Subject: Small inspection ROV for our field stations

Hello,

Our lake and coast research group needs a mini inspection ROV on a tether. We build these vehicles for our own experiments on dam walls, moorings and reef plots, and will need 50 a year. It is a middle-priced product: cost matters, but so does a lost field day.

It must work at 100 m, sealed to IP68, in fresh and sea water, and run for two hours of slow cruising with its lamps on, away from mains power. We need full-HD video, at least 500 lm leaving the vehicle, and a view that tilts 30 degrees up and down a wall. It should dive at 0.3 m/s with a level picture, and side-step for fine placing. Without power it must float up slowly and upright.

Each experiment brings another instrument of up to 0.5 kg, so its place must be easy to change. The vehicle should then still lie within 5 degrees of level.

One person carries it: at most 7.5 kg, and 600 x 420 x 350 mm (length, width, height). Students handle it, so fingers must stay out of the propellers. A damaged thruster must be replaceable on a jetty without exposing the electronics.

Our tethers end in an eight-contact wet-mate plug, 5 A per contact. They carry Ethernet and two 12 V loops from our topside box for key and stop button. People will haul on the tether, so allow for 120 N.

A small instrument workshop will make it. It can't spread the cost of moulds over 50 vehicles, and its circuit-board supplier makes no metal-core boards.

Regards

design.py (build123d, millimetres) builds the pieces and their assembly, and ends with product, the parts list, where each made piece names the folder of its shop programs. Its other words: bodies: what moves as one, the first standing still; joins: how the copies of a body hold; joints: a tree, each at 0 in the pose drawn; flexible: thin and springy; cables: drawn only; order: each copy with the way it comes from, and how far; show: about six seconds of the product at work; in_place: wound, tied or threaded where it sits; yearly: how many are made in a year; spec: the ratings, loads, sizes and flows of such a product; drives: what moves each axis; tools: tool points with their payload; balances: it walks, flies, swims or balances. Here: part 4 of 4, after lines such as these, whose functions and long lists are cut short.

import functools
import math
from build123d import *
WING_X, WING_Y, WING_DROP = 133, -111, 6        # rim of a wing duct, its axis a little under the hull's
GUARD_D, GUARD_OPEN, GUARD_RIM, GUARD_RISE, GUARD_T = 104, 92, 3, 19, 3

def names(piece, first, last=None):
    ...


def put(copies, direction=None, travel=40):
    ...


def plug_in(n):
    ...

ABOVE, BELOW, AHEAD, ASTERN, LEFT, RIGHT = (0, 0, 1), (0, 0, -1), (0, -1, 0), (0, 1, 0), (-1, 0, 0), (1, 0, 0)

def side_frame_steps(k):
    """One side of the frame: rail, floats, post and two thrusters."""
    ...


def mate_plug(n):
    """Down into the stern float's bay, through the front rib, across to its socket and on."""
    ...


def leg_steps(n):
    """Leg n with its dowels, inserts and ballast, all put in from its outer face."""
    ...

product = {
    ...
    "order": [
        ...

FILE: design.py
        {"group": "upper shell", "steps": [put("Upper shell-1"), put(names("Shell insert", 1, 8), BELOW, 15)]},
        *side_frame_steps(0), *side_frame_steps(1),
        *[leg_steps(n) for n in range(4)],
        {"group": "side unit", "steps": [put("Side pylon-1"), *plug_in(7), put("Hanger-1", AHEAD, 10), put(names("Hanger screw", 1, 2), AHEAD, 20)]},
        {"group": "frame", "steps": [
            put("Cross member-1"), put("@rail 1", ABOVE), put("@rail 2", ABOVE), *[put(f"@leg {n}", BELOW) for n in range(1, 5)],
            put(names("Rail washer", 1, 8) + names("Post washer", 1, 4), ABOVE), put(names("Leg screw", 1, 8), ABOVE, 60), put(names("Line washer", 1, 2), ABOVE, 10), put(names("Line screw", 1, 2), ABOVE, 20),
            put("@post 1", AHEAD, 60), put("@post 2", AHEAD, 60), put(names("Post screw", 1, 4), ABOVE, 50)]},
        put("Lower shell-1"), put(names("Keel insert", 1, 6), BELOW, 15), put(names("Tongue insert", 1, 3), ABOVE, 25), put("@side unit", BELOW), put(names("Pylon screw", 1, 2), BELOW, 20),
        put("@frame", BELOW, 130), put(names("Keel screw", 1, 4), BELOW, 20), {"put": names("Cable tie", 1, 2), "in_place": "tied"},
        put("@thruster 1", LEFT), put("@thruster 2", RIGHT), put("@tail", ASTERN, 60), put(names("Tongue screw", 1, 3), ABOVE, 25),
        put("@pressure body", ABOVE, 100), *[mate_plug(n) for n in (5, 6, 3, 4, 1, 2, 7)], put("Stern float-1", ABOVE, 80),
        put("@upper shell", ABOVE, 110), put(names("Shell screw", 1, 6), BELOW, 50), put(names("Seam screw", 1, 2), BELOW, 50),
    ],
    "show": [
        {"light": True, "seconds": 0.5},
        {"move": {"left lift": 720, "right lift": -720}, "seconds": 1.5, "steady": True},
        {"move": {"left wing": 1080, "right wing": -1080, "left lower": 1080, "right lower": -1080}, "seconds": 2, "steady": True},
        {"move": {"side": 720, "left wing": 1440, "right wing": -720}, "seconds": 1.2, "steady": True},
        {"move": {"left lift": 0, "right lift": 0, "left lower": 720, "right lower": -720}, "seconds": 1.3, "steady": True},
    ],
    # With its leads it weighs 6.51 kg and displaces 6.56 litres: 0.8% light in fresh water, within a degree of level, with its buoyancy 20 mm over its weight.
    # The eighteen plates weigh 0.43 kg in water and make way for the payload: with 0.5 kg of steel on the cross member's rear holes and one plate left in the right rear leg
    # it is 32 g light and within 3 degrees of level. Sea water takes seven more plates on the front stacks, under longer screws.
    "spec": {"grams": 6000, "size": [2 * WING_X + GUARD_D, None, None], "volts": 14.8, "ip": 68, "run_hours": 2,
             "loads": [{"on": "Eye bolt-1", "newtons": 120, "way": [0, 1, 0]}, {"on": "Spider-2", "newtons": 20, "way": [0, 0, -1]}, {"on": "Spider-4", "newtons": 20, "way": [0, -1, 0]},
                       {"on": "Right wing duct-1", "newtons": 20, "way": [0, -1, 0]}, {"on": "Spider-5", "newtons": 20, "way": [1, 0, 0]}]},
}
